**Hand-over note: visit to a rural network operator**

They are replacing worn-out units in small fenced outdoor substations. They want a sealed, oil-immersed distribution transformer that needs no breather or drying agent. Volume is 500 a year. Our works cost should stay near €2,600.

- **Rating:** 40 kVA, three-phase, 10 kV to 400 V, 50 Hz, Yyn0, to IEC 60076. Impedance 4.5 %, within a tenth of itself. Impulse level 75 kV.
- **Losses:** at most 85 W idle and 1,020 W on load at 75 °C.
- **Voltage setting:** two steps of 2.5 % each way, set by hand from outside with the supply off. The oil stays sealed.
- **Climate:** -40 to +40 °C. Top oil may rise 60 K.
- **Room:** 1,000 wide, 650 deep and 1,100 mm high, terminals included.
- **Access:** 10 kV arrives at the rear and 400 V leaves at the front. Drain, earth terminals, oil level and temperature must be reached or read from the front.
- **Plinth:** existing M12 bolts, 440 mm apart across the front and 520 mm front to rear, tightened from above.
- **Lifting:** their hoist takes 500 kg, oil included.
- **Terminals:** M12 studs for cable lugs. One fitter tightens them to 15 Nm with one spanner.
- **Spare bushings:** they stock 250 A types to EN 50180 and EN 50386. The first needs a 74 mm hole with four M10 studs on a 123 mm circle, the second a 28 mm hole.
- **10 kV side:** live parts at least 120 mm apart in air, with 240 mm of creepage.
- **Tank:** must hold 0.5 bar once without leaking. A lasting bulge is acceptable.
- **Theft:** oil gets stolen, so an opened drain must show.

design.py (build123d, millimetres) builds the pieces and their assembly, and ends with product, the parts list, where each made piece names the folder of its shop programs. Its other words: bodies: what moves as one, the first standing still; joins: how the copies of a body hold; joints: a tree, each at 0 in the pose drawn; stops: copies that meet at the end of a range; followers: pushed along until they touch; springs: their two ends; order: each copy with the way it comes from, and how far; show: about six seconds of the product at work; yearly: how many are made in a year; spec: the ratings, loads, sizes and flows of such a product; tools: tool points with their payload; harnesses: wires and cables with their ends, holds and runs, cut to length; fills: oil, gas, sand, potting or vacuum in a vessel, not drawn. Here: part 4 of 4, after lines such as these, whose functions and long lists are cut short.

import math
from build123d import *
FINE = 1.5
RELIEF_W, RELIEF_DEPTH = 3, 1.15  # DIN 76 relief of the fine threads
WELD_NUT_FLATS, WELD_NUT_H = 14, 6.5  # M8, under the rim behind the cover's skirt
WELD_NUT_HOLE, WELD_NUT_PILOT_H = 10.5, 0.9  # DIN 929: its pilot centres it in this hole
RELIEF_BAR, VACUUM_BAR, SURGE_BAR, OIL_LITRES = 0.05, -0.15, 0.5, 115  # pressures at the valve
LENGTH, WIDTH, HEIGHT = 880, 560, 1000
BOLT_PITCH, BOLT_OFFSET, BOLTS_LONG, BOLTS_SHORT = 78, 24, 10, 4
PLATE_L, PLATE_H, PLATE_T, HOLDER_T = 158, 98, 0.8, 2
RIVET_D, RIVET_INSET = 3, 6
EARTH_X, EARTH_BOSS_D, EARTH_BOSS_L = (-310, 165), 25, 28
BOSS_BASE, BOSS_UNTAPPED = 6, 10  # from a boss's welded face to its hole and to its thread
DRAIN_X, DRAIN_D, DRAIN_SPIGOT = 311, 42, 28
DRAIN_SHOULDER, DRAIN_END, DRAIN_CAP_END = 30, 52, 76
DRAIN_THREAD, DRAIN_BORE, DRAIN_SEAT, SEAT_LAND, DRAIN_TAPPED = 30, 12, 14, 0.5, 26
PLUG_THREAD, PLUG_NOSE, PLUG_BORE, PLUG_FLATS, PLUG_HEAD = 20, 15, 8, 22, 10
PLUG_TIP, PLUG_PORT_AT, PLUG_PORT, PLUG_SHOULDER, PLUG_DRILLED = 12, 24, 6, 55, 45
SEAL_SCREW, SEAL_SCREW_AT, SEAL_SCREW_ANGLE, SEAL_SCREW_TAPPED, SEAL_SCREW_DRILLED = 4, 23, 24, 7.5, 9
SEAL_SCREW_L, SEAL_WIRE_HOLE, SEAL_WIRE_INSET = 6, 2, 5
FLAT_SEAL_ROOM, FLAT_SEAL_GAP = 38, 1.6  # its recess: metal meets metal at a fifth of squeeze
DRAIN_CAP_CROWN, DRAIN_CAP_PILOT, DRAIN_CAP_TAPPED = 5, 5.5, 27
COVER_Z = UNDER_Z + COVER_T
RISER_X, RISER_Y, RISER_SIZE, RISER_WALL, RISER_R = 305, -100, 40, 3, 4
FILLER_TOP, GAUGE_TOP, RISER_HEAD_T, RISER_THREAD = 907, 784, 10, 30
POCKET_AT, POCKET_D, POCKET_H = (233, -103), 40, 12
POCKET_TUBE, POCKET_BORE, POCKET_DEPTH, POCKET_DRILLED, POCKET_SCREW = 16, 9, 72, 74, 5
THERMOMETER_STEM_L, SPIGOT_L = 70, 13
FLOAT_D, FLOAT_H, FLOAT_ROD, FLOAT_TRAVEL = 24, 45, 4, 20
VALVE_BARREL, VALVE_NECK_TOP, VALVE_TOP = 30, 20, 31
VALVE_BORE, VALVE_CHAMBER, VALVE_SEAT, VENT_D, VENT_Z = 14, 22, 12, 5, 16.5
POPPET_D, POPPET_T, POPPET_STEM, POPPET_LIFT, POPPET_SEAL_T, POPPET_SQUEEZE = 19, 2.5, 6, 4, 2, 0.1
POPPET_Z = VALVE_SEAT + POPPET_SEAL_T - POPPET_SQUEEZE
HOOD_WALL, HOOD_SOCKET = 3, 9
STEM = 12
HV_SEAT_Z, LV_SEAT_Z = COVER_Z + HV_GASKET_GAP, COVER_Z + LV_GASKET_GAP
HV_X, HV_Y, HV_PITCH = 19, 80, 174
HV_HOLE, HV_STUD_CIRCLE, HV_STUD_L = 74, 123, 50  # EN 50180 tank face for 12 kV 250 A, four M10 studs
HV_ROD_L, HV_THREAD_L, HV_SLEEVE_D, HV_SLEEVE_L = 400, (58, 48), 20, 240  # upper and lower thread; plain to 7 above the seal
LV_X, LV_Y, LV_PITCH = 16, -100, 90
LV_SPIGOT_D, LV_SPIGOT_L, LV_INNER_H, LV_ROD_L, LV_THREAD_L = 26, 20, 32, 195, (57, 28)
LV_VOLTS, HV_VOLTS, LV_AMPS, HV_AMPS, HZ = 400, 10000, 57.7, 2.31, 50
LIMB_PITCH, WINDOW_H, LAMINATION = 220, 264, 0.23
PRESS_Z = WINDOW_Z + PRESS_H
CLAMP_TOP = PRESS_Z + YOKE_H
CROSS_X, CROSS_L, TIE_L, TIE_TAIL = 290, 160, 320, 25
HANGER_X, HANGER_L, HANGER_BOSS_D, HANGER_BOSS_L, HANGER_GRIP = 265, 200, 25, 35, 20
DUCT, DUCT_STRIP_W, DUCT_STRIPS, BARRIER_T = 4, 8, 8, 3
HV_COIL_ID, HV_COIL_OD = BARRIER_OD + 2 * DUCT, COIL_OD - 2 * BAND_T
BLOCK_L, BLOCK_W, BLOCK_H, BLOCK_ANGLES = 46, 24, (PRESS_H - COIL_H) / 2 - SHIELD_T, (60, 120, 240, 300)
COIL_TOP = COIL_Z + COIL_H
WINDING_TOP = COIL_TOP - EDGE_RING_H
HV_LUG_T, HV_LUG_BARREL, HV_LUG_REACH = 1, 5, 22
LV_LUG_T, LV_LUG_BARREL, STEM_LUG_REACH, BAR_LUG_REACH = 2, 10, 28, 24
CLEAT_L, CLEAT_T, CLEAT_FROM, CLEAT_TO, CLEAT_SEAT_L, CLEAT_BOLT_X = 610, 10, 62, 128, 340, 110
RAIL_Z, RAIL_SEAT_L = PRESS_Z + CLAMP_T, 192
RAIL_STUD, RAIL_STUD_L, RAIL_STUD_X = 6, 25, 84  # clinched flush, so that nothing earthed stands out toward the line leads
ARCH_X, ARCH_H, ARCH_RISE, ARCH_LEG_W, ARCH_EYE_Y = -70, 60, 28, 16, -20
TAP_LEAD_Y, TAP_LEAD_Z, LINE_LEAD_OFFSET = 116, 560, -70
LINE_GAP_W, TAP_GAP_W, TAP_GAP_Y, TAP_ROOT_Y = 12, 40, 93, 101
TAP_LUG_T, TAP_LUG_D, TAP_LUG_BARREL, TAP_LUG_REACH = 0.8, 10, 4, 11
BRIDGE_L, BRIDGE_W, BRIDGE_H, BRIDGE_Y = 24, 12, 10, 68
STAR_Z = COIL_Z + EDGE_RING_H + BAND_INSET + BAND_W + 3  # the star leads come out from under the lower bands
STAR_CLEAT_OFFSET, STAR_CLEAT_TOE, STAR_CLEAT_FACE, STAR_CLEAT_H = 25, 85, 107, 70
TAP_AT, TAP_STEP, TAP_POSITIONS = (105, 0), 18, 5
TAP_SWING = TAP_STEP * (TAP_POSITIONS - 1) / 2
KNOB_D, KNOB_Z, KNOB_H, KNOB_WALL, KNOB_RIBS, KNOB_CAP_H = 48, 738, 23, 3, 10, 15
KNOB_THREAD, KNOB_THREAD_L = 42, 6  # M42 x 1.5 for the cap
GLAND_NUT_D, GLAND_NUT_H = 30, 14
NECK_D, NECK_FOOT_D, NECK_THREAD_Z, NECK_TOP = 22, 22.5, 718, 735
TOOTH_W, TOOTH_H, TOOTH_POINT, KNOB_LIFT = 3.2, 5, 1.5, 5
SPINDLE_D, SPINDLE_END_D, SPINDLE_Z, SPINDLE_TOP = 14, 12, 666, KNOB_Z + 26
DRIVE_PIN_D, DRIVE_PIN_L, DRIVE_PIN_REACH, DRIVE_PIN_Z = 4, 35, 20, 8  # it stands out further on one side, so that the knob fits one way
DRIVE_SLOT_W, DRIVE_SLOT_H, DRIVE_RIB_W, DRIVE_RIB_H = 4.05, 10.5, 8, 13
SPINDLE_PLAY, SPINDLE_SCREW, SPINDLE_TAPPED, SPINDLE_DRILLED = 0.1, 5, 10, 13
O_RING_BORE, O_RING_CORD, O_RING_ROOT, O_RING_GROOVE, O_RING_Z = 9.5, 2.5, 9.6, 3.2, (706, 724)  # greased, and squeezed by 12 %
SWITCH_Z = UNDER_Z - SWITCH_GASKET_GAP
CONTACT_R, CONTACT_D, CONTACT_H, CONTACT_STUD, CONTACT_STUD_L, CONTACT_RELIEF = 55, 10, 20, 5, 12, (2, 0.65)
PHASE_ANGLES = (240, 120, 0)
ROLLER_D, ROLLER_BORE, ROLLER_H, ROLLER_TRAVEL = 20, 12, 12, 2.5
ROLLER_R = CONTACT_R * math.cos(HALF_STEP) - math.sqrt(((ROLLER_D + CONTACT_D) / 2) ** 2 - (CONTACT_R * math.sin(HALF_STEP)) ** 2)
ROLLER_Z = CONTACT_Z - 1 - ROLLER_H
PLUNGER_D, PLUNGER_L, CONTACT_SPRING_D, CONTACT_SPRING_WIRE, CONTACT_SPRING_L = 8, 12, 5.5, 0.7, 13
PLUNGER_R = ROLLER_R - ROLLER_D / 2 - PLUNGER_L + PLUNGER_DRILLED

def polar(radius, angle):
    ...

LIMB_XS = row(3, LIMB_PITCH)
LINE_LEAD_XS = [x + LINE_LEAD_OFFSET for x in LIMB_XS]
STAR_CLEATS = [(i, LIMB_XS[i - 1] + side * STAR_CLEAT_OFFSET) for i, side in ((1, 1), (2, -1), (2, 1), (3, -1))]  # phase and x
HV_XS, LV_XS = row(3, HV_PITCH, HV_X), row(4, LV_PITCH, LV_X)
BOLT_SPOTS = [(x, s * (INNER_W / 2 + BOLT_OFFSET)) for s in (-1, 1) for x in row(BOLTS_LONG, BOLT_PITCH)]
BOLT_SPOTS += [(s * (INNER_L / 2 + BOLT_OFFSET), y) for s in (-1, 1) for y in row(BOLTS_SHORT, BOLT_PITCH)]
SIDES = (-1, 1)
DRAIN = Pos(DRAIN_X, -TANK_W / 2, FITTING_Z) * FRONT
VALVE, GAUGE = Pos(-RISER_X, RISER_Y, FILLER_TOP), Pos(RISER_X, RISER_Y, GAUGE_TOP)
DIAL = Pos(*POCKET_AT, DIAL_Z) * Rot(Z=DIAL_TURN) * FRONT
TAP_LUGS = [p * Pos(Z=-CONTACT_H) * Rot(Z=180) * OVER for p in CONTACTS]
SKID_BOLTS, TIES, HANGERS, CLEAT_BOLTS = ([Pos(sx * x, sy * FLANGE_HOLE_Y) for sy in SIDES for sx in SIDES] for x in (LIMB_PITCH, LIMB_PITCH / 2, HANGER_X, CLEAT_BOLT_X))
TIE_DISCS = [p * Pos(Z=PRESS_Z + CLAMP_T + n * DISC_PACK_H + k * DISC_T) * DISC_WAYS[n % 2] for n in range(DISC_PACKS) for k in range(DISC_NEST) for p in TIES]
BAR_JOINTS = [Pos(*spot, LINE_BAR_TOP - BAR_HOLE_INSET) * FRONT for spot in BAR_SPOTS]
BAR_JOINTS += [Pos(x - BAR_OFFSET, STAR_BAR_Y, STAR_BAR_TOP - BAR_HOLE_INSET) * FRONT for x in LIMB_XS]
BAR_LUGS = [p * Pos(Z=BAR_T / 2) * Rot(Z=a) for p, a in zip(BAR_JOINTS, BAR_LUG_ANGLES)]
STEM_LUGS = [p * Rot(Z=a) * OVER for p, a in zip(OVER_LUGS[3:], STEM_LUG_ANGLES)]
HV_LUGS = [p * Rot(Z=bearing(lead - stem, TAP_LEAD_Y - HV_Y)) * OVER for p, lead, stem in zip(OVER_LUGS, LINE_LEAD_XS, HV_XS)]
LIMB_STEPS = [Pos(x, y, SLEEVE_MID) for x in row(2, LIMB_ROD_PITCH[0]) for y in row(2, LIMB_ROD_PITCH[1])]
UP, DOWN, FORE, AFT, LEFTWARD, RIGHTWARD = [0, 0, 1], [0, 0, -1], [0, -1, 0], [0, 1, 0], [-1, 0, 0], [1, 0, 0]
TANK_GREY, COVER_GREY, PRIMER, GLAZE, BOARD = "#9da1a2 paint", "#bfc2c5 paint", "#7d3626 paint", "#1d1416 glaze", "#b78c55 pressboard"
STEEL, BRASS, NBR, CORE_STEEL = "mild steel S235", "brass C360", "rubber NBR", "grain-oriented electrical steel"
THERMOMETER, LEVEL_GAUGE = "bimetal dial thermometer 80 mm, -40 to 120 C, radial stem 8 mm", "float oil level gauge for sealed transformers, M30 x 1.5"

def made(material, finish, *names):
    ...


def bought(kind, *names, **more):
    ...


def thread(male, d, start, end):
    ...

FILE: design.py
TINNED_BRASS, ZINC_STEEL = {"material": "brass", "finish": "tin"}, {"material": "zinc steel", "finish": "zinc steel"}
STAINLESS = {"material": "stainless steel 304", "finish": "stainless steel"}
PIECES = {
    **made(STEEL, TANK_GREY, "Pan", "Pan end", "Foot", "Locating pin", "Seam gusset", "Long rim", "Short rim", "Long stop", "Short stop",
           "Front fin wall", "Rear fin wall", "End wall", "Front fin rod", "Rear fin rod", "Plate holder", "Earth boss", "Drain stub", "Drain cap"),
    **made("steel DC01", TANK_GREY, "Earth tag"),
    **made(STEEL, COVER_GREY, "Cover", "Lifting lug", "Filler tube", "Gauge tube", "Tube head", "Hanger boss", "Thermometer pocket"),
    **made(STEEL, PRIMER, "Core skid", "Lower clamp", "Upper clamp"),
    **made("aluminium 5052-H32", "aluminium", "Rating plate", "Half collar"),
    **made("aluminium 6061-T6", "aluminium", "HV flange"),
    **made("stainless steel 304", "stainless steel", "Knob washer", "Knob spring", "Valve spring", "Contact spring"),
    **made(BRASS, "brass", "Drain plug", "Valve body", "Valve poppet", "Contact plunger", "Switch spindle"),
    **made(BRASS, "silver", "Fixed contact", "Ring contact"),
    **made(BRASS, "tin", "HV stem", "Stem collar", "HV cap", "LV stem", "LV cap"),
    **made(NBR, "black rubber", "Cover gasket", "Flat seal", "Valve disc", "Stem seal", "Switch gasket", "Hanger buffer"),
    **made(NBR, "#b5b0a8 rubber", "HV gasket", "LV gasket"),
    **made("aramid paper", "#5f7a66 fibre", "HV cap washer", "LV cap washer"),  # nitrile-bound aramid jointing
    **made("porcelain", GLAZE, "HV porcelain", "LV porcelain", "LV inner porcelain"),
    **made(CORE_STEEL, "#55595e steel", "Bottom yoke", "Top yoke", "Outer limb", "Middle limb"),
    **made("copper winding", "copper", "LV coil", "HV coil"),
    **made("copper ETP", "copper", "Core earth strip"),
    **made("copper ETP", "tin", "Line bar", "Star bar", "Neutral bar", "Bonding strap", "Clamp strap"),
    **made("insulation winding", BOARD, "Limb sleeve", "Barrier tube", "Edge ring", "HV stem sleeve", "Tie sleeve", "Bar wrap"),
    **made("insulation winding", "#e6dfc8 fabric", "Coil band"),
    **made("beech", "beech", "Limb rod", "Limb slat"),
    **made("pressboard", BOARD, "Clamp liner", "Skid liner", "Duct strip", "Phase barrier", "Yoke shield", "Lead screen", "Wall screen", "Star screen", "LV cushion", "Cushion washer"),
    **made("laminated pressboard", BOARD, "Coil block", "LV edge ring", "Lead ring", "LV cleat", "HV cleat", "HV rail", "Lead arch", "Lead bridge", "Star cleat"),
    **made("PBT-GF30", "black plastic", "Switch housing"),
    **made("PA6-GF30", "black plastic", "Valve hood", "Tap knob", "LV stop ring"),
    **made("PA6-GF30", "#e04a2a plastic", "Index ring"),
    **made("ASA", "#e04a2a plastic", "Knob cap"),
    **made("phenolic laminate", "#6b3a1e plastic", "Switch rotor"),
    **made("aluminium 6061-T6", "#1b1b1d anodised", "Gland nut", "Flange spacer"),
    **bought("ISO4017 M8x35", "Cover bolt"), **bought("ISO4017 M8x30", "Cleat bolt"), **bought("ISO4017 M10x25", "Skid bolt"),
    **bought("ISO4017 M12x20", "Earth bolt"), **bought("ISO4017 M8x20", "Core earth bolt"), **bought("ISO4017 M6x16", "Bar bolt"), **bought(f"STUD M{RAIL_STUD}x{RAIL_STUD_L}", "Rail stud"),
    **bought("capstan sealing screw M4 x 6, DIN 404", "Tamper screw", material="stainless steel 304", finish="blackened steel", grams=1.7),
    **bought("ISO7380 M5x10", "Knob screw", **STAINLESS), **bought("ISO4026 M5x16", "Pocket screw", **STAINLESS), **bought("DIN137 M5", "Knob lock washer", **STAINLESS),
    **bought(f"ROD M12x{CROSS_L}", "Cross stud"), **bought(f"ROD M10x{TIE_L}", "Tie rod"), **bought(f"ROD M12x{HANGER_L}", "Hanger rod"),
    **bought(f"weld stud M10 x {HV_STUD_L}, ISO 13918 PD, stainless A2-50", "Flange stud", **STAINLESS, grams=28),
    **bought("ISO4032 M5", "Contact nut", "Tap nut", material="brass", finish="brass"), **bought("ISO4032 M6", "Bar nut", "Rail nut"), **bought("ISO4032 M8", "Cleat nut", "Strap nut"),
    **bought("hexagon weld nut M8, DIN 929, plain steel", "Cover nut", material=STEEL, finish=TANK_GREY, grams=6),
    **bought("ISO4032 M10", "Flange nut", "Skid nut", "Tie nut"), **bought("ISO4032 M12", "Cross nut", "Hanger nut", "Hanger lock nut"),
    **bought("ISO4032 M12", "Sleeve nut", "Terminal nut", "Lead nut", **TINNED_BRASS), **bought("ISO4035 M12", "Cap nut", **TINNED_BRASS),
    **bought("ISO7089 M6", "Bar washer", "Rail washer"), **bought("ISO7089 M8", "Cover washer", "Cleat washer"), **bought("ISO7089 M10", "Flange washer", "Tie washer"),
    **bought("ISO7089 M12", "Earth washer", "Cross washer", "Hanger washer"), **bought("ISO7089 M12", "Terminal washer", "Sleeve washer", "Lead washer", **TINNED_BRASS),
    **bought("ISO4035 M10", "Tie lock nut"), **bought("ISO4035 M12", "Cross lock nut", "Hanger jam nut"), **bought("DIN137 M5", "Contact washer", "Tap washer"),
    **bought("spring lock washer M6, DIN 127 B, 6.1 x 11.8 x 1.6", "Bar lock washer", "Rail lock washer", **ZINC_STEEL, grams=0.9),
    **bought("spring lock washer M8, DIN 127 B, 8.1 x 14.8 x 2", "Cleat lock washer", "Strap lock washer", **ZINC_STEEL, grams=1.6),
    **bought("spring lock washer M10, DIN 127 B, 10.2 x 18.1 x 2.2", "Skid washer", "Flange lock washer", **ZINC_STEEL, grams=2.6),
    **bought("spring lock washer M12, DIN 127 B, 12.2 x 21.1 x 2.5", "Lead lock washer", "Earth lock washer", **ZINC_STEEL, grams=4),
    **bought("disc spring DIN 2093 A 20, 1.55 high when free, drawn pressed to 1.25 (1360 N)", "Tie disc spring", material="spring steel 51CrV4", finish="phosphated, dark grey", grams=2),
    **bought(f"RIVET {RIVET_D}x{PLATE_T + HOLDER_T}", "Plate rivet"), **bought(f"ORING {O_RING_BORE}x{O_RING_CORD}", "Spindle O-ring", material=NBR),
    **bought("slotted spring pin ISO 8752 5 x 40, heavy duty, 17.54 kN", "Cross pin", material="spring steel", finish="oiled spring steel", grams=3.7),
    **bought("slotted spring pin ISO 8752 3 x 12, stainless", "Hood pin", material="stainless spring steel 301", finish="stainless steel", grams=0.4),
    **bought(f"ISO2338 {DRIVE_PIN_D}x{DRIVE_PIN_L}", "Drive pin", **STAINLESS),
    **bought("shaft circlip DIN 471 14 x 1, groove 13.4 x 1.1", "Spindle circlip", material="stainless spring steel 301", finish="stainless steel", grams=0.65, flexible=True),
    **bought("bare ring terminal 25 mm2, M6", "Bar lug", material="copper", finish="tin", grams=8),
    **bought("bare ring terminal 25 mm2, M12", "LV stem lug", material="copper", finish="tin", grams=10),
    **bought("bare ring terminal 2.5 mm2, M12", "HV stem lug", material="copper", finish="tin", grams=3),
    **bought("bare ring terminal 1.5 mm2, M5", "Tap lug", material="copper", finish="tin", grams=0.9),
    **bought(THERMOMETER, "Thermometer case", material="stainless steel 304", finish="chrome", grams=230),
    **bought(THERMOMETER, "Thermometer dial", material="aluminium", finish="white paint", grams=9),
    **bought(THERMOMETER, "Thermometer hand", material="aluminium", finish="black paint", grams=0.5),
    **bought(THERMOMETER, "Thermometer glass", material="glass", finish="clear", grams=17),
    **bought(LEVEL_GAUGE, "Gauge body", material="brass", finish="brass", grams=220),
    **bought(LEVEL_GAUGE, "Gauge glass", material="glass", finish="clear", grams=26),
    **bought(LEVEL_GAUGE, "Gauge float", material="PA6", finish="#e0b040 plastic", grams=11),
}
THREADS = {
    "Earth boss": [thread(False, STEM, BOSS_UNTAPPED, EARTH_BOSS_L)],
    "Cover nut": [thread(False, 8, -WELD_NUT_PILOT_H, WELD_NUT_H)],
    "Tamper screw": [thread(True, SEAL_SCREW, 0, -SEAL_SCREW_L)],
    "Hanger boss": [thread(False, STEM, BOSS_UNTAPPED, HANGER_BOSS_L)],
    "Drain stub": [thread(True, DRAIN_THREAD, DRAIN_SHOULDER + RELIEF_W, DRAIN_END), thread(False, PLUG_THREAD, DRAIN_END - DRAIN_TAPPED, DRAIN_END),
                   thread(False, SEAL_SCREW, [DRAIN_D / 2, 0, SEAL_SCREW_AT], [DRAIN_D / 2 - SEAL_SCREW_TAPPED, 0, SEAL_SCREW_AT])],
    "Drain plug": [thread(True, PLUG_THREAD, DRAIN_SHOULDER + 2, PLUG_SHOULDER - RELIEF_W)],
    "Drain cap": [thread(False, DRAIN_THREAD, DRAIN_CAP_PILOT, DRAIN_CAP_TAPPED)],
    "Tube head": [thread(False, RISER_THREAD, 0, RISER_HEAD_T - FLAT_SEAL_GAP)],
    "Valve body": [thread(True, RISER_THREAD, -SPIGOT_L, -RELIEF_W), thread(True, VALVE_BARREL, VALVE_NECK_TOP, VALVE_TOP)],
    "Valve hood": [thread(False, VALVE_BARREL, -HOOD_SOCKET, 0)],
    "Gauge body": [thread(True, RISER_THREAD, -SPIGOT_L, -RELIEF_W)],
    "Thermometer pocket": [thread(False, POCKET_SCREW, [POCKET_D / 2, 0, POCKET_H / 2], [POCKET_BORE / 2, 0, POCKET_H / 2])],
    "Flange stud": [thread(True, 10, 10, HV_STUD_L)],
    "HV stem": [thread(True, STEM, 0, -HV_THREAD_L[0]), thread(True, STEM, HV_THREAD_L[1] - HV_ROD_L, -HV_ROD_L)],
    "LV stem": [thread(True, STEM, 0, -LV_THREAD_L[0]), thread(True, STEM, LV_THREAD_L[1] - LV_ROD_L, -LV_ROD_L)],
    "Fixed contact": [thread(True, CONTACT_STUD, CONTACT_RELIEF[0], CONTACT_STUD_L)],
    "Switch housing": [thread(True, NECK_D, NECK_THREAD_Z - SWITCH_Z, NECK_TOP - SWITCH_Z)],
    "Tap knob": [thread(False, KNOB_THREAD, KNOB_H - KNOB_THREAD_L - FINE, KNOB_H)],
    "Knob cap": [thread(True, KNOB_THREAD, -KNOB_THREAD_L, 0)],
    "Gland nut": [thread(False, NECK_D, 0, GLAND_NUT_H)],
    "Switch spindle": [thread(False, SPINDLE_SCREW, SPINDLE_TOP - SPINDLE_Z, SPINDLE_TOP - SPINDLE_Z - SPINDLE_TAPPED)],
}
for piece_name, piece_threads in THREADS.items():
    PIECES[piece_name]["threads"] = piece_threads


# ================================================================ joins
def copies(name, last, first=1):
    return [f"{name}-{i}" for i in range(first, last + 1)]


def joined(how, base, *others):
    return [[other, base, how] for other in others]


def strips(phase, layer):
    """The duct strips of a coil: layer 0 lies on the LV winding, layer 1 on the barrier."""
    first = (2 * (phase - 1) + layer) * DUCT_STRIPS
    return copies("Duct strip", first + DUCT_STRIPS, first + 1)


def barrier_strips(barrier):
    return copies("Duct strip", 6 * DUCT_STRIPS + 2 * barrier, 6 * DUCT_STRIPS + 2 * barrier - 1)


def share(name, phase, count):
    """One phase's copies of a piece that each phase has count of."""
    return copies(name, count * phase)[-count:]


def wedges(phase):
    return share("Limb rod", phase, len(LIMB_STEPS)) + share("Limb slat", phase, 2)


def blocks(phase, end):
    """The blocks under (0) or over (1) a coil."""
    first = (3 * end + phase - 1) * len(BLOCK_ANGLES)
    return copies("Coil block", first + len(BLOCK_ANGLES), first + 1)


FIN_WALLS, FIN_RODS = ("Front fin wall-1", "Rear fin wall-1"), (copies("Front fin rod", 2), copies("Rear fin rod", 2))
# Tank and cover are MAG-welded oil-tight and painted afterwards; their nuts are projection-welded, and their studs drawn-arc welded.
JOINS = [
    *joined("weld", "Pan-1", *copies("Pan end", 2), *copies("Foot", 2), *copies("Locating pin", 2), *FIN_WALLS, *copies("Earth boss", 2), "Drain stub-1"),
    *joined("glue", "Pan-1", *copies("Earth tag", 2)),
    *joined("weld", "Front fin wall-1", "Plate holder-1"), *joined("weld", "Rear fin wall-1", *copies("Pan end", 2)),
    *joined("weld", "Cover-1", *copies("Lifting lug", 2), "Filler tube-1", "Gauge tube-1", *copies("Hanger boss", 4), "Thermometer pocket-1", *copies("Flange stud", 12)),
    ["Tube head-1", "Filler tube-1", "weld"], ["Tube head-2", "Gauge tube-1", "weld"],
    ["Valve disc-1", "Valve poppet-1", "snap"], *joined("press", "Upper clamp-2", *copies("Rail stud", 2)),
    *joined("press", "Cross pin-1", "Switch spindle-1", "Switch rotor-1"), *joined("press", "Switch spindle-1", "Drive pin-1"), *joined("press", "Valve body-1", "Hood pin-1"),
    *[[collar, stem, "solder"] for collar, stem in zip(copies("Stem collar", 7), copies("HV stem", 3) + copies("LV stem", 4))],
    *[join for yoke in ("Bottom yoke-1", "Top yoke-1") for join in joined("glue", yoke, *copies("Outer limb", 2), "Middle limb-1")],
    *joined("glue", "Lead arch-1", "LV cleat-1", "HV cleat-1"), *joined("glue", "Lead screen-1", "HV rail-1", "HV cleat-1"), *joined("glue", "Wall screen-1", "HV rail-1", "HV cleat-1"),
    *[join for n, (i, _) in enumerate(STAR_CLEATS, 1) for join in joined("glue", f"Star cleat-{n}", f"Edge ring-{i}", f"Yoke shield-{i}", "Star screen-1")],
    *[[sleeve, tie, "glue"] for sleeve, tie in zip(copies("Tie sleeve", 4), copies("Tie rod", 4))],
]
for i in (1, 2):
    JOINS += joined("weld", FIN_WALLS[i - 1], *copies("End wall", 2), f"Long rim-{i}", *FIN_RODS[i - 1])
    JOINS += joined("weld", f"End wall-{i}", f"Pan end-{i}", f"Short rim-{i}", *copies("Seam gusset", 2 * i, 2 * i - 1), *copies("Seam gusset", 2 * i + 4, 2 * i + 3))
    JOINS += joined("weld", f"Pan end-{i}", *copies("Seam gusset", 2 * i, 2 * i - 1))
    JOINS += joined("weld", f"Long rim-{i}", *copies("Short rim", 2), f"Long stop-{i}", *copies("Cover nut", i * BOLTS_LONG)[-BOLTS_LONG:])
    JOINS += joined("weld", f"Short rim-{i}", *copies("Cover nut", 2 * BOLTS_LONG + i * BOLTS_SHORT)[-BOLTS_SHORT:])
    JOINS += joined("weld", f"Short rim-{i}", f"Short stop-{i}", *copies("Seam gusset", 2 * i + 4, 2 * i + 3))
    JOINS += joined("glue", f"Phase barrier-{i}", *barrier_strips(i)) + [[strip, band, "glue"] for k, strip in enumerate(barrier_strips(i)) for band in share("Coil band", i + k, 2)]
for i in (1, 2, 3):
    JOINS += joined("glue", f"LV coil-{i}", f"Limb sleeve-{i}", *strips(i, 0), f"LV edge ring-{i}", f"LV edge ring-{i + 3}")
    JOINS += joined("glue", ("Outer limb-1", "Middle limb-1", "Outer limb-2")[i - 1], *wedges(i))
    JOINS += [[wrap, f"{bar}-{i}", "glue"] for wrap, bar in zip(share("Bar wrap", i, 2), ("Star bar", "Line bar"))]
    JOINS += joined("glue", f"Barrier tube-{i}", *strips(i, 0), *strips(i, 1))
    JOINS += joined("glue", f"HV coil-{i}", *strips(i, 1), f"Edge ring-{i}", f"Lead ring-{i}", *share("Coil band", i, 2))
    JOINS += joined("glue", f"Edge ring-{i}", *blocks(i, 0)) + joined("glue", f"Lead ring-{i}", *blocks(i, 1), f"Lead bridge-{i}")
    JOINS += joined("glue", f"Yoke shield-{i}", *blocks(i, 0)) + joined("glue", f"Yoke shield-{i + 3}", *blocks(i, 1))
    JOINS += joined("solder", f"LV coil-{i}", f"Line bar-{i}", f"Star bar-{i}")


# ================================================================ order of assembly
def put(names, way=None, travel=0, **more):
    step = {"put": [names] if isinstance(names, str) else names, **more}
    return {**step, "from": list(way), "travel": travel} if way else step


def group(name, *steps):
    return {"group": name, "steps": list(steps)}


def pair(name, first_way, travel):
    """Two copies that come from opposite sides."""
    return [put(f"{name}-1", first_way, travel), put(f"{name}-2", [-v for v in first_way], travel)]


def coil_steps(i):
    # The windings are wound one on the other, over sleeve, strips and barrier
    return [group(f"HV winding {i}", put(f"HV coil-{i}"), put(f"Edge ring-{i}", DOWN, 20), put(f"Lead ring-{i}", UP, 20), put(share("Coil band", i, 2), in_place="wound")),
            group(f"coil {i}", put(f"LV coil-{i}"), put([f"Line bar-{i}", f"Star bar-{i}"], UP, 40), put(share("Bar wrap", i, 2), in_place="wound"),
                  put(f"LV edge ring-{i}", DOWN, 20), put(f"LV edge ring-{i + 3}", UP, 170), put(f"Limb sleeve-{i}", DOWN, 260), put(strips(i, 0), DOWN, 250),
                  put(f"Barrier tube-{i}", DOWN, 250), put(strips(i, 1), DOWN, 250), put(f"@HV winding {i}", DOWN, 250), put(blocks(i, 0), DOWN, 30), put(blocks(i, 1), UP, 30),
                  put([f"Star cleat-{n}" for n, (phase, _) in enumerate(STAR_CLEATS, 1) if phase == i], AFT, 30), put(f"Lead bridge-{i}", UP, 30),
                  put(f"Yoke shield-{i}", DOWN, 10), put(f"Yoke shield-{i + 3}", UP, 150)),
            put(f"@coil {i}", UP, 400), put(wedges(i), UP, 400)]


def from_beside(names, along, sideways):
    """Nuts and washers that come in from the side, then run along their thread."""
    return put(names, path=[[0, 0, along], [*sideways, 0]])


def hv_bushing_steps(i):
    lifted = {f"HV flange-{i}": [0, 0, 20]}
    return [group(f"HV conductor {i}", put(f"HV stem-{i}"), put(f"Stem collar-{i}", UP, 130), put(f"Cushion washer-{i}", UP, 120),
                  put(f"HV stem sleeve-{i}", DOWN, 300), put(f"Sleeve washer-{i}", DOWN, 50), put(f"Sleeve nut-{i}", DOWN, 50)),
            group(f"HV bushing {i}", put(f"HV porcelain-{i}"), put(f"HV flange-{i}", DOWN, 110),
                  put(f"Half collar-{2 * i - 1}", LEFTWARD, 80, aside=lifted), put(f"Half collar-{2 * i}", RIGHTWARD, 80, aside=lifted),
                  put(f"@HV conductor {i}", DOWN, 380), put(f"Stem seal-{i}", UP, 80), put(f"HV cap washer-{i}", UP, 80), put(f"HV cap-{i}", UP, 80), put(f"Cap nut-{i}", UP, 80)),
            put(f"@HV bushing {i}", UP, 170)]


def lv_conductor_steps(i):
    return [group(f"LV conductor {i}", put(f"LV stem-{i}"), put(f"Stem collar-{i + 3}", DOWN, 60), put(f"Cushion washer-{i + 3}", UP, 170)), put(f"@LV conductor {i}", DOWN, 200)]


def bar_bolt_steps(first, last):
    behind = len(BAR_JOINTS)
    return [put(copies("Bar washer", last, first), FORE, 10), put(copies("Bar bolt", last, first), FORE, 25), put(copies("Bar washer", behind + last, behind + first), AFT, 15),
            put(copies("Bar lock washer", last, first), AFT, 15), put(copies("Bar nut", last, first), AFT, 15)]


def radial(i):
    return [*polar(1, PHASE_ANGLES[i - 1]), 0]


BOLTS = len(BOLT_SPOTS)
TANK_STEPS = [
    put("Pan-1"), put(copies("Locating pin", 2), UP, 260), *pair("Pan end", LEFTWARD, 30), put(copies("Foot", 2), DOWN, 30),
    put([*copies("Earth boss", 2), "Drain stub-1"], FORE, 30),
    group("rim", put("Long rim-1"), *pair("Short rim", LEFTWARD, 50), put("Long rim-2", AFT, 50),
          put(copies("Long stop", 2), UP, 20), put(copies("Short stop", 2), UP, 20), put(copies("Cover nut", BOLTS), DOWN, 70)),
    *pair("End wall", LEFTWARD, 30), put("@rim", UP, 40),
    put([f"Seam gusset-{i}" for i in (1, 2, 5, 6)], LEFTWARD, 50), put([f"Seam gusset-{i}" for i in (3, 4, 7, 8)], RIGHTWARD, 50),
    put("Front fin wall-1", FORE, 50), put("Rear fin wall-1", AFT, 50), put(FIN_RODS[0] + ["Plate holder-1"], FORE, 20), put(FIN_RODS[1], AFT, 20),
    put(copies("Earth tag", 2), FORE, 20), put("Rating plate-1", FORE, 20), put(copies("Plate rivet", 4), FORE, 20),
    put(copies("Earth washer", 2), FORE, 20), put(copies("Earth lock washer", 2), FORE, 20), put(copies("Earth bolt", 2), FORE, 30),
    put("Drain plug-1", FORE, 50),
]
CORE_STEPS = [
    put("Lower clamp-2"), put("Clamp liner-2", FORE, 20), put("Bottom yoke-1", FORE, 20), put([*copies("Outer limb", 2), "Middle limb-1"], UP, 120),
    put("Clamp liner-1", FORE, 20), put("Lower clamp-1", FORE, 20), put(copies("Cross stud", 2), FORE, 190),
    *[put([f"{name}-{i}", f"{name}-{i + 2}"], way, 50) for name in ("Cross washer", "Cross nut", "Cross lock nut") for i, way in ((1, FORE), (2, AFT))],
    put(copies("Skid liner", 2), DOWN, 20), put(copies("Core skid", 2), DOWN, 20), put(copies("Skid bolt", 4), DOWN, 50),
    put(copies("Skid washer", 4), UP, 25), put(copies("Skid nut", 4), UP, 25),
    *coil_steps(1), *coil_steps(2), *coil_steps(3),
    *[step for i in (1, 2) for step in (group(f"phase barrier {i}", put(f"Phase barrier-{i}"), put(barrier_strips(i)[0], LEFTWARD, 10), put(barrier_strips(i)[1], RIGHTWARD, 10)),
                                        put(f"@phase barrier {i}", UP, 400))],
    put("Top yoke-1", UP, 160),  # laced in sheet by sheet, as the limbs are into the bottom yoke
    *[step for i in (1, 2, 3, 4) for step in (group(f"tie {i}", put(f"Tie rod-{i}"), put(f"Tie sleeve-{i}", UP, 300)), put(f"@tie {i}", UP, 400))],
    *[from_beside(copies(name, i + 1, i), -30, (0, out)) for name in ("Tie washer", "Tie nut", "Tie lock nut") for i, out in ((1, -120), (3, 120))],
    group("rear clamp", put("Upper clamp-2"), put(copies("Rail stud", 2), DOWN, 30)),
    put(copies("Clamp liner", 4, 3), UP, 150), put("Upper clamp-1", UP, 160), put("@rear clamp", UP, 160),
    put("Core earth strip-1", UP, 70), put(copies("Cross stud", 4, 3), FORE, 190),
    *[put([f"{name}-{i}", f"{name}-{i + 2}"], way, 50) for name in ("Cross washer", "Cross nut") for i, way in ((5, FORE), (6, AFT))],  # only snug, so that the clamps can sink
    *[from_beside(copies("Tie disc spring", n + i + 1, n + i), 35, (0, out)) for n in range(0, len(TIE_DISCS), len(TIES)) for i, out in ((1, -120), (3, 120))],
    *[from_beside(copies(name, i + 1, i), 22, (0, out)) for name in ("Tie washer", "Tie nut") for i, out in ((5, -120), (7, 120))],
    from_beside("HV rail-1", 24, (0, 60)), *[from_beside(copies(name, 2), 15, (0, 100)) for name in ("Rail washer", "Rail lock washer", "Rail nut")],
    put("Neutral bar-1", FORE, 20), *bar_bolt_steps(5, 7), put(["LV cleat-1", "HV cleat-1"], UP, 60),
    put(copies("Cleat washer", 4), UP, 20), put(copies("Cleat bolt", 4), UP, 40),
    *[from_beside(copies(name, last, first), -48, (0, out)) for name in ("Cleat lock washer", "Cleat nut") for first, last, out in ((1, 2, -120), (3, 4, 120))],
    put("Lead arch-1", UP, 50),
    # Here it is oven-dried, and the coils' board shrinks by about 1.2. The tie nuts are run down to the springs' fitted height again; only then are the cross nuts tightened, and both locked.
    *[from_beside(copies("Tie lock nut", i + 1, i), 12, (0, out)) for i, out in ((5, -120), (7, 120))],
    *[put([f"Cross lock nut-{i}", f"Cross lock nut-{i + 2}"], way, 50) for i, way in ((5, FORE), (6, AFT))],
    put(copies("Hanger buffer", 4), UP, 30),
]
SWITCH_STEPS = [
    group("rotor", put("Switch rotor-1"), put("Switch spindle-1", UP, 40), put("Cross pin-1", RIGHTWARD, 45), put(copies("Spindle O-ring", 2), UP, 70),
          *[put(f"{name}-{i}", radial(i), 45) for i in (1, 2, 3) for name in ("Contact spring", "Contact plunger", "Ring contact")]),
    group("tap switch", put("Switch housing-1"), put(copies("Fixed contact", 18), DOWN, 20), put(copies("Contact washer", 18), UP, 20), put(copies("Contact nut", 18), UP, 20),
          put("@rotor", DOWN, 150), put("Spindle circlip-1", UP, 40), put("Switch gasket-1", UP, 80)),
    put("@tap switch", DOWN, 170), put("Index ring-1", UP, 70), put("Gland nut-1", UP, 50), put("Drive pin-1", RIGHTWARD, 30), put("Tap knob-1", UP, 40), put("Knob spring-1", UP, 40),
    put("Knob washer-1", UP, 20), put("Knob lock washer-1", UP, 20), put("Knob screw-1", UP, 20), put("Knob cap-1", UP, 20),
]
COVER_STEPS = [
    put("Cover-1"), put(copies("Flange stud", 12), UP, 20), put(copies("Hanger boss", 4), DOWN, 30), put("Thermometer pocket-1", UP, 90),
    put(["Filler tube-1", "Gauge tube-1"], UP, 20), put(copies("Tube head", 2), UP, 20), put(copies("Lifting lug", 2), UP, 20),
    put(copies("Flange spacer", 12), UP, 60), put(copies("HV gasket", 3), UP, 60), *hv_bushing_steps(1), *hv_bushing_steps(2), *hv_bushing_steps(3),
    *[from_beside([f"{name}-{k}" for k in studs], 21, out) for name in ("Flange washer", "Flange lock washer", "Flange nut")
      for studs, out in (((1, 2, 5, 6, 9, 10), (0, 90)), ((3, 4, 7, 8, 11), (0, -90)), ((12,), (90, 0)))],
    *SWITCH_STEPS,
    put(copies("LV gasket", 4), UP, 20), put(copies("LV stop ring", 4), UP, 20), put(copies("LV porcelain", 4), UP, 40),
    put(copies("LV cushion", 4), DOWN, 30), put(copies("LV inner porcelain", 4), DOWN, 30), *[step for i in (1, 2, 3, 4) for step in lv_conductor_steps(i)],
    put(copies("Stem seal", 7, 4), UP, 80), put(copies("LV cap washer", 4), UP, 80), put(copies("LV cap", 4), UP, 80), put(copies("Cap nut", 7, 4), UP, 80),
    put(copies("Terminal nut", 7), UP, 60), put(copies("Terminal washer", 7), UP, 50), put(copies("Terminal washer", 14, 8), UP, 50), put(copies("Terminal nut", 14, 8), UP, 50),
    put(copies("Hanger rod", 4), DOWN, 30), put(copies("Hanger lock nut", 4), DOWN, 190), put(copies("Hanger jam nut", 4), DOWN, 90), put("Clamp strap-1", DOWN, 80),
    put(copies("Hanger nut", 4), DOWN, 80), put(copies("Hanger washer", 4), DOWN, 70),
]
ORDER = [
    *TANK_STEPS, put("Cover gasket-1", UP, 20),
    group("cover", *COVER_STEPS),
    group("active part", *CORE_STEPS, put(copies("Bar lug", 4), FORE, 40), *bar_bolt_steps(1, 4), put("@cover", UP, 100),
          *[from_beside(copies(name, i + 1, i), -28, (0, out)) for name in ("Hanger washer", "Hanger nut") for i, out in ((5, -180), (7, 180))],
          *[from_beside(copies("Hanger jam nut", i + 1, i), -14, (0, out)) for i, out in ((5, -180), (7, 180))],
          *[from_beside(name, along, (0, 120)) for name, along in (("Cleat washer-5", 15), ("Core earth bolt-1", 35), ("Cleat lock washer-5", -48), ("Cleat nut-5", -48))],
          put("Lead screen-1", RIGHTWARD, 700), put(copies("Tap lug", 18), DOWN, 15), put(copies("Tap washer", 18), DOWN, 15), put(copies("Tap nut", 18), DOWN, 15),
          put(copies("Lead washer", 7), DOWN, 35), put(copies("HV stem lug", 3) + copies("LV stem lug", 4), DOWN, 30), put(copies("Lead washer", 14, 8), DOWN, 30),
          put(copies("Lead lock washer", 7), DOWN, 30), put(copies("Lead nut", 7), DOWN, 30), put(["Wall screen-1", "Star screen-1"], AFT, 60)),
    put("@active part", UP, 700),  # still warm; the oil goes in inside a vacuum chamber, before the valve closes the filler
    put("Bonding strap-1", RIGHTWARD, 90), put(copies("Cover washer", BOLTS), UP, 10), put(copies("Cover bolt", BOLTS), UP, 40),
    put("Strap lock washer-1", DOWN, 20), put("Strap nut-1", DOWN, 20),
    put(["Thermometer case-1", "Thermometer dial-1", "Thermometer hand-1", "Thermometer glass-1"], UP, 100), put("Pocket screw-1", FORE, 20),
    group("level gauge", put(["Gauge body-1", "Gauge glass-1", "Gauge float-1"]), put("Flat seal-3", DOWN, 70)), put("@level gauge", UP, 70),
    group("poppet", put("Valve poppet-1"), put("Valve disc-1", DOWN, 10)),
    group("relief valve", put("Valve body-1"), put("@poppet", UP, 30), put("Valve spring-1", UP, 30), put("Valve hood-1", UP, 30), put("Hood pin-1", AFT, 20), put("Flat seal-2", DOWN, 20)),
    put("@relief valve", UP, 20),
    # The pressure is set now, by letting oil out through the plug; then the drain is capped and sealed.
    put("Flat seal-1", FORE, 50), put("Drain cap-1", FORE, 50), put("Tamper screw-1", [polar(1, SEAL_SCREW_ANGLE)[0], 0, polar(1, SEAL_SCREW_ANGLE)[1]], 15),
]


# ================================================================ what moves
def phase_point(i, radius):
    x, y = polar(radius, PHASE_ANGLES[i - 1])
    return [TAP_AT[0] + x, TAP_AT[1] + y, ROLLER_Z + ROLLER_H / 2]


def joint(name, kind, on, moves, at, axis, span, **more):
    return {"name": name, "type": kind, "on": on, "moves": moves, "at": list(at), "axis": list(axis), "range": span, **more}


CAP_OFF, PLUG_OPEN, PLUG_OUT, FILLER_OUT = (turns * 360 for turns in (14, 3, 15, 8))
JOINTS = [
    joint("tap", "hinge", "tank", "rotor", [*TAP_AT, COVER_Z], UP, [-TAP_SWING, TAP_SWING], after={"knob lift": KNOB_LIFT}, holds_by=["Index ring-1", "Tap knob-1"]),
    joint("knob lift", "slide", "rotor", "knob", [*TAP_AT, KNOB_Z], UP, [0, KNOB_LIFT]),
    *[joint(f"contact {i}", "slide", "rotor", f"bridge {i}", phase_point(i, ROLLER_R), radial(i), [-ROLLER_TRAVEL, 0]) for i in (1, 2, 3)],
    joint("filler", "screw", "tank", "relief valve", VALVE.position, UP, [0, FILLER_OUT], pitch=FINE, comes_out=True),
    joint("relief", "slide", "relief valve", "poppet", VALVE.position, UP, [0, POPPET_LIFT], holds_by="load"),
    joint("drain cap", "screw", "tank", "drain cap", DRAIN.position, FORE, [0, CAP_OFF], pitch=FINE, comes_out=True),
    joint("drain plug", "screw", "tank", "drain plug", DRAIN.position, FORE, [0, PLUG_OUT], pitch=FINE, comes_out=True, after={"drain cap": CAP_OFF}),
    joint("oil level", "slide", "tank", "float", GAUGE.position, UP, [-FLOAT_TRAVEL, 0], holds_by="load"),
    joint("oil temperature", "hinge", "tank", "thermometer hand", DIAL.position, -Plane(DIAL).z_dir, [-30, 210], holds_by="load"),
]


# ================================================================ wiring
# Supply: 10 kV, 50 Hz, 2.31 A on each HV stem, by a line lead to its HV coil. Near its star end each coil is split at six taps,
# of which the switch's ring contact bridges two neighbours; a link joins the star ends. Output: 400 V, 57.7 A from each LV coil by its
# line bar and a flexible link to its LV stem; the star bars return by the neutral bar. Fuses, switches and surge arresters
# belong to the substation.
PAPER = "brown sleeve"
LINK_L, STAR_ROOT_L = (108, 190, 110, 126), 31
LINE_ROOT_L, LINE_RISE_L, LINE_HEAD_L = 32, 67, (217, 173, 133)
TAP_ROOT_L, TAP_HEAD_L = 42, (253, 126, 133)
TAP_TAIL_L = ((75, 75, 80, 90, 100, 110), (95, 85, 80, 75, 80, 85), (110, 105, 95, 85, 80, 75))
TAP_FORKS = ((45, ARCH_EYE_Y), (60, 48), (150, 47))  # where each bundle fans out
LEAD_INSET, ARCH_APPROACH = 1.5, 50


def rounded(vector):
    return [round(v, 3) for v in vector]


def lug_end(on, lug, place, reach, barrel, thread_d):
    return {"on": on, "drawn": lug, "by": f"ring M{thread_d}", "at": rounded((place * Pos(reach, 0, barrel / 2)).position), "out": rounded(Plane(place).x_dir)}


def coil_end(i, x, y, z, out, **more):
    return {"on": f"HV coil-{i}", "by": "weld", "at": rounded([LIMB_XS[i - 1] + x, y, z]), "out": rounded(Vector(out).normalized()), "after": f"HV coil-{i}", **more}


def dressed(*via):
    return {"via": list(via), "cover": PAPER, "dressed": True}


def cleat_holds(x):
    return {name: {"by": f"HV {name}-1", "at": [x, TAP_LEAD_Y, z + CLEAT_T / 2], "along": UP} for name, z in (("rail", RAIL_Z), ("cleat", CLAMP_TOP))}


def up_the_cleats(*root):
    """Out of the coil, and straight up through rail and cleat."""
    return ["coil", *root, "rail", CLAMP_TOP - RAIL_Z, "cleat"]


def harness(name, ends, runs, wires, holds=None):
    return {"name": name, "after": "Lead nut-1", "ends": ends, "holds": holds or {}, "runs": runs, "wires": wires}


def lv_link(k, net):
    bar = f"Line bar-{k}" if k else "Neutral bar-1"
    ends = {"bar": lug_end(bar, f"Bar lug-{k + 1}", BAR_LUGS[k], BAR_LUG_REACH, LV_LUG_BARREL, 6),
            "stem": lug_end(f"LV stem-{k + 1}", f"LV stem lug-{k + 1}", STEM_LUGS[k], STEM_LUG_REACH, LV_LUG_BARREL, STEM)}
    return harness(f"LV link {net}", ends, [["bar", LINK_L[k], "stem"]], [[f"LV {net}", "bar.1", "stem.1", "25 mm2 flex brown", LV_AMPS]])


def line_lead(i, phase):
    """From the start of the innermost layer, out through the lead ring's gap and its bridge."""
    x, y, z = LINE_LEAD_XS[i - 1], math.sqrt((HV_COIL_ID / 2 + LEAD_INSET) ** 2 - LINE_LEAD_OFFSET ** 2), COIL_TOP + BRIDGE_H / 2
    ends = {"coil": coil_end(i, LINE_LEAD_OFFSET, y, WINDING_TOP, UP), "stem": lug_end(f"HV stem-{i}", f"HV stem lug-{i}", HV_LUGS[i - 1], HV_LUG_REACH, HV_LUG_BARREL, STEM)}
    holds = {"bridge": {"by": f"Lead bridge-{i}", "at": [x, BRIDGE_Y, z], "along": AFT}, **cleat_holds(x)}
    run = dressed(*up_the_cleats(LINE_ROOT_L, rounded([x, y, z]), "bridge", LINE_RISE_L, [x, TAP_LEAD_Y, z]), LINE_HEAD_L[i - 1], [x, TAP_LEAD_Y, ends["stem"]["at"][2]], "stem")
    return harness(f"HV lead {phase}", ends, [run], [[f"HV {phase}", "coil.1", "stem.1", "2.5 mm2 brown", HV_AMPS]], holds)


def star_link():
    """The ends of coils A and C are led to that of B, and all three are joined there; a cleat stands beside each root."""
    ends = {phase: coil_end(i, 0, HV_COIL_OD / 2, STAR_Z, AFT) for i, phase in enumerate("ABC", 1)}
    holds = {f"cleat{n}": {"by": f"Star cleat-{n}", "at": [x, TAP_LEAD_Y, STAR_Z], "along": RIGHTWARD} for n, (_, x) in enumerate(STAR_CLEATS, 1)}
    (a, b, c), span = ([x, TAP_LEAD_Y, STAR_Z] for x in LIMB_XS), LIMB_PITCH - 2 * STAR_CLEAT_OFFSET
    runs = [dressed("A", STAR_ROOT_L, a, "cleat1", span, "cleat2", STAR_ROOT_L, b, "B"), dressed("B", STAR_ROOT_L, b, "cleat3", span, "cleat4", STAR_ROOT_L, c, "C")]
    return harness("HV star link", ends, runs, [["HV star", f"{phase}.1", "B.1", "2.5 mm2 brown", HV_AMPS] for phase in "AC"], holds)

def tap_leads(i, phase):
    """Up out of the two outer layers, through the lead ring's notch, to lugs that are crimped on at the bench."""
    taps, x, fork = range(1, TAP_POSITIONS + 2), LIMB_XS[i - 1], [*TAP_FORKS[i - 1], TAP_LEAD_Z]
    ends = {"coil": coil_end(i, 0, TAP_ROOT_Y, WINDING_TOP, (0, TAP_LEAD_Y - TAP_ROOT_Y, PRESS_Z - WINDING_TOP), row=RIGHTWARD, pitch=4)}
    for tap in taps:
        n = len(taps) * (i - 1) + tap
        ends[f"tap{tap}"] = lug_end(f"Fixed contact-{n}", f"Tap lug-{n}", TAP_LUGS[n - 1], TAP_LUG_REACH, TAP_LUG_BARREL, CONTACT_STUD)
    holds, knee = cleat_holds(x), [x, TAP_LEAD_Y, TAP_LEAD_Z]
    trunk = [*up_the_cleats(TAP_ROOT_L), TAP_HEAD_L[i - 1], knee]
    if x < ARCH_X:
        knee = [ARCH_X - ARCH_APPROACH, ARCH_EYE_Y, TAP_LEAD_Z]
        holds["arch"] = {"by": "Lead arch-1", "at": [ARCH_X, ARCH_EYE_Y, TAP_LEAD_Z], "along": RIGHTWARD}
        trunk += [knee, "arch", fork[0] - ARCH_X]
    holds["fork"] = {"at": fork, "along": rounded((Vector(fork) - Vector(knee)).normalized())}
    runs = [dressed(*trunk, "fork"), *[["fork", length, f"tap{tap}"] for tap, length in zip(taps, TAP_TAIL_L[i - 1])]]
    return harness(f"Tap leads {phase}", ends, runs, [[f"{phase}{tap + 1}", f"coil.{tap}", f"tap{tap}.1", "1.5 mm2 brown", HV_AMPS] for tap in taps], holds)


HARNESSES = [*[lv_link(k, net) for k, net in enumerate("nabc")], star_link(), *[lay(i, phase) for i, phase in enumerate("ABC", 1) for lay in (line_lead, tap_leads)]]

product = {
    "name": "Sealed oil-immersed distribution transformer, 40 kVA, 10/0.4 kV",
    "yearly": 500,
    "pieces": PIECES,
    "bodies": {
        "tank": ["Pan-1"],
        "rotor": ["Switch rotor-1", "Switch spindle-1", "Cross pin-1", "Drive pin-1", *copies("Spindle O-ring", 2), "Spindle circlip-1",
                  "Knob washer-1", "Knob screw-1", "Knob spring-1", *copies("Contact spring", 3)],
        "knob": ["Tap knob-1", "Knob cap-1"],
        **{f"bridge {i}": [f"Ring contact-{i}", f"Contact plunger-{i}"] for i in (1, 2, 3)},  # the ring lies loose before its plunger, and rolls
        "relief valve": ["Valve body-1", "Flat seal-2", "Valve hood-1", "Hood pin-1", "Valve spring-1"],
        "poppet": ["Valve poppet-1", "Valve disc-1"],
        "drain cap": ["Drain cap-1"],
        "drain plug": ["Drain plug-1"],
        "float": ["Gauge float-1"],
        "thermometer hand": ["Thermometer hand-1"],
    },
    "joins": JOINS,
    "joints": JOINTS,
    "stops": [
        *[{"joint": "tap", "at": s * TAP_SWING, "between": ["Cross pin-1", "Switch housing-1"]} for s in SIDES],
        {"joint": "knob lift", "at": 0, "between": ["Tap knob-1", "Switch spindle-1"]},
        {"joint": "knob lift", "at": KNOB_LIFT, "between": ["Tap knob-1", "Knob washer-1"]},
        *[{"joint": f"contact {i}", "at": -ROLLER_TRAVEL, "between": [f"Ring contact-{i}", "Switch rotor-1"]} for i in (1, 2, 3)],
        *[{"joint": f"contact {i}", "at": 0, "between": [f"Ring contact-{i}", f"Fixed contact-{6 * i - 3}"]} for i in (1, 2, 3)],
        {"joint": "relief", "at": 0, "between": ["Valve disc-1", "Valve body-1"]},
        {"joint": "relief", "at": POPPET_LIFT, "between": ["Valve poppet-1", "Valve hood-1"]},
        *[{"joint": "oil level", "at": level, "between": ["Gauge float-1", "Gauge body-1"]} for level in (-FLOAT_TRAVEL, 0)],
    ],
    "followers": [{"joint": f"contact {i}", "between": [f"Ring contact-{i}", *copies("Fixed contact", 6 * i, 6 * i - 5)], "toward": 1} for i in (1, 2, 3)],
    "springs": [
        {"copy": "Knob spring-1", "from": ["knob", [*TAP_AT, KNOB_Z + DRIVE_RIB_H]], "to": ["rotor", [*TAP_AT, SPINDLE_TOP]]},
        {"copy": "Valve spring-1", "from": ["poppet", [-RISER_X, RISER_Y, FILLER_TOP + POPPET_Z + POPPET_T]], "to": ["relief valve", [-RISER_X, RISER_Y, FILLER_TOP + VALVE_TOP]]},
        *[{"copy": f"Contact spring-{i}", "from": ["rotor", phase_point(i, PLUNGER_R - CONTACT_SPRING_L)], "to": [f"bridge {i}", phase_point(i, PLUNGER_R)]} for i in (1, 2, 3)],
    ],
    "harnesses": HARNESSES,
    "order": ORDER,
    "show": [
        {"move": {"knob lift": KNOB_LIFT}, "seconds": 0.4},
        {"move": {"tap": -TAP_SWING}, "seconds": 0.6},
        {"move": {"tap": TAP_SWING}, "seconds": 1.2},
        {"move": {"knob lift": 0}, "seconds": 0.3},
        {"move": {"oil temperature": 160}, "seconds": 1.2},
        {"move": {"relief": POPPET_LIFT}, "seconds": 0.25},
        {"move": {"relief": 0}, "seconds": 0.25},
        {"move": {"oil temperature": 0, "filler": FILLER_OUT, "drain cap": CAP_OFF}, "seconds": 1.4},
        {"move": {"drain plug": PLUG_OPEN, "oil level": -FLOAT_TRAVEL}, "seconds": 0.8},
    ],
    "fills": [{"in": "Pan-1", "of": "mineral oil", "litres": OIL_LITRES}],  # full to the filler's top, with no gas cushion
    "spec": {
        "size": [LENGTH, WIDTH, HEIGHT],
        "grams": 420000,
        "volts": HV_VOLTS, "bil_kv": 75, "amps": LV_AMPS, "ka": 1.3,  # the voltages are the HV side's, and the currents the LV side's
        "watts_lost": 1105,
        "hz": HZ, "cooling": "ONAN", "ip": "IP00",  # the terminals are bare
        "mates": [
            ["HV stem-2", "stud M12"],
            ["LV stem-2", "stud M12"],
            ["Cover-1", "tank hole 24/250", [HV_XS[1], HV_Y, COVER_Z], UP],  # one tank face serves 12 to 36 kV
            ["Cover-1", "tank hole 1/250", [LV_XS[1], LV_Y, COVER_Z], UP],
            ["HV porcelain-2", "bushing 24/250", [HV_XS[1], HV_Y, HV_SEAT_Z], DOWN],
            ["LV porcelain-2", "bushing 1/250", [LV_XS[1], LV_Y, LV_SEAT_Z], DOWN],
            ["Earth boss-1", "M12"],
        ],
        "swap": {"pull": UP, "grip": "Lifting lug-1", "release": "cover bolts", "live": False, "tools": True},  # slung from both lugs
        "loads": [*[{"in": "Pan-1", "bar": bar} for bar in (SURGE_BAR, VACUUM_BAR)],
                  *[{"on": lug, "newtons": 2060, "way": UP} for lug in copies("Lifting lug", 2)]],  # slings also pull inward
        "flows": [
            {"of": "mineral oil", "bar": SURGE_BAR, "in": rounded((DRAIN * Pos(Z=2)).position), "out": rounded((DRAIN * Pos(Z=DRAIN_END + 8)).position),
             "open": {"drain cap": CAP_OFF, "drain plug": PLUG_OPEN}, "shut": {"drain plug": 0}, "bore": 4},
            {"of": "mineral oil", "bar": RELIEF_BAR, "in": rounded((VALVE * Pos(Z=-5)).position), "out": rounded((VALVE * Pos(VALVE_BARREL / 2 - 1.5, 0, VENT_Z)).position),
             "open": {"relief": POPPET_LIFT}, "shut": {"relief": 0}, "bore": 4},
        ],
    },
}
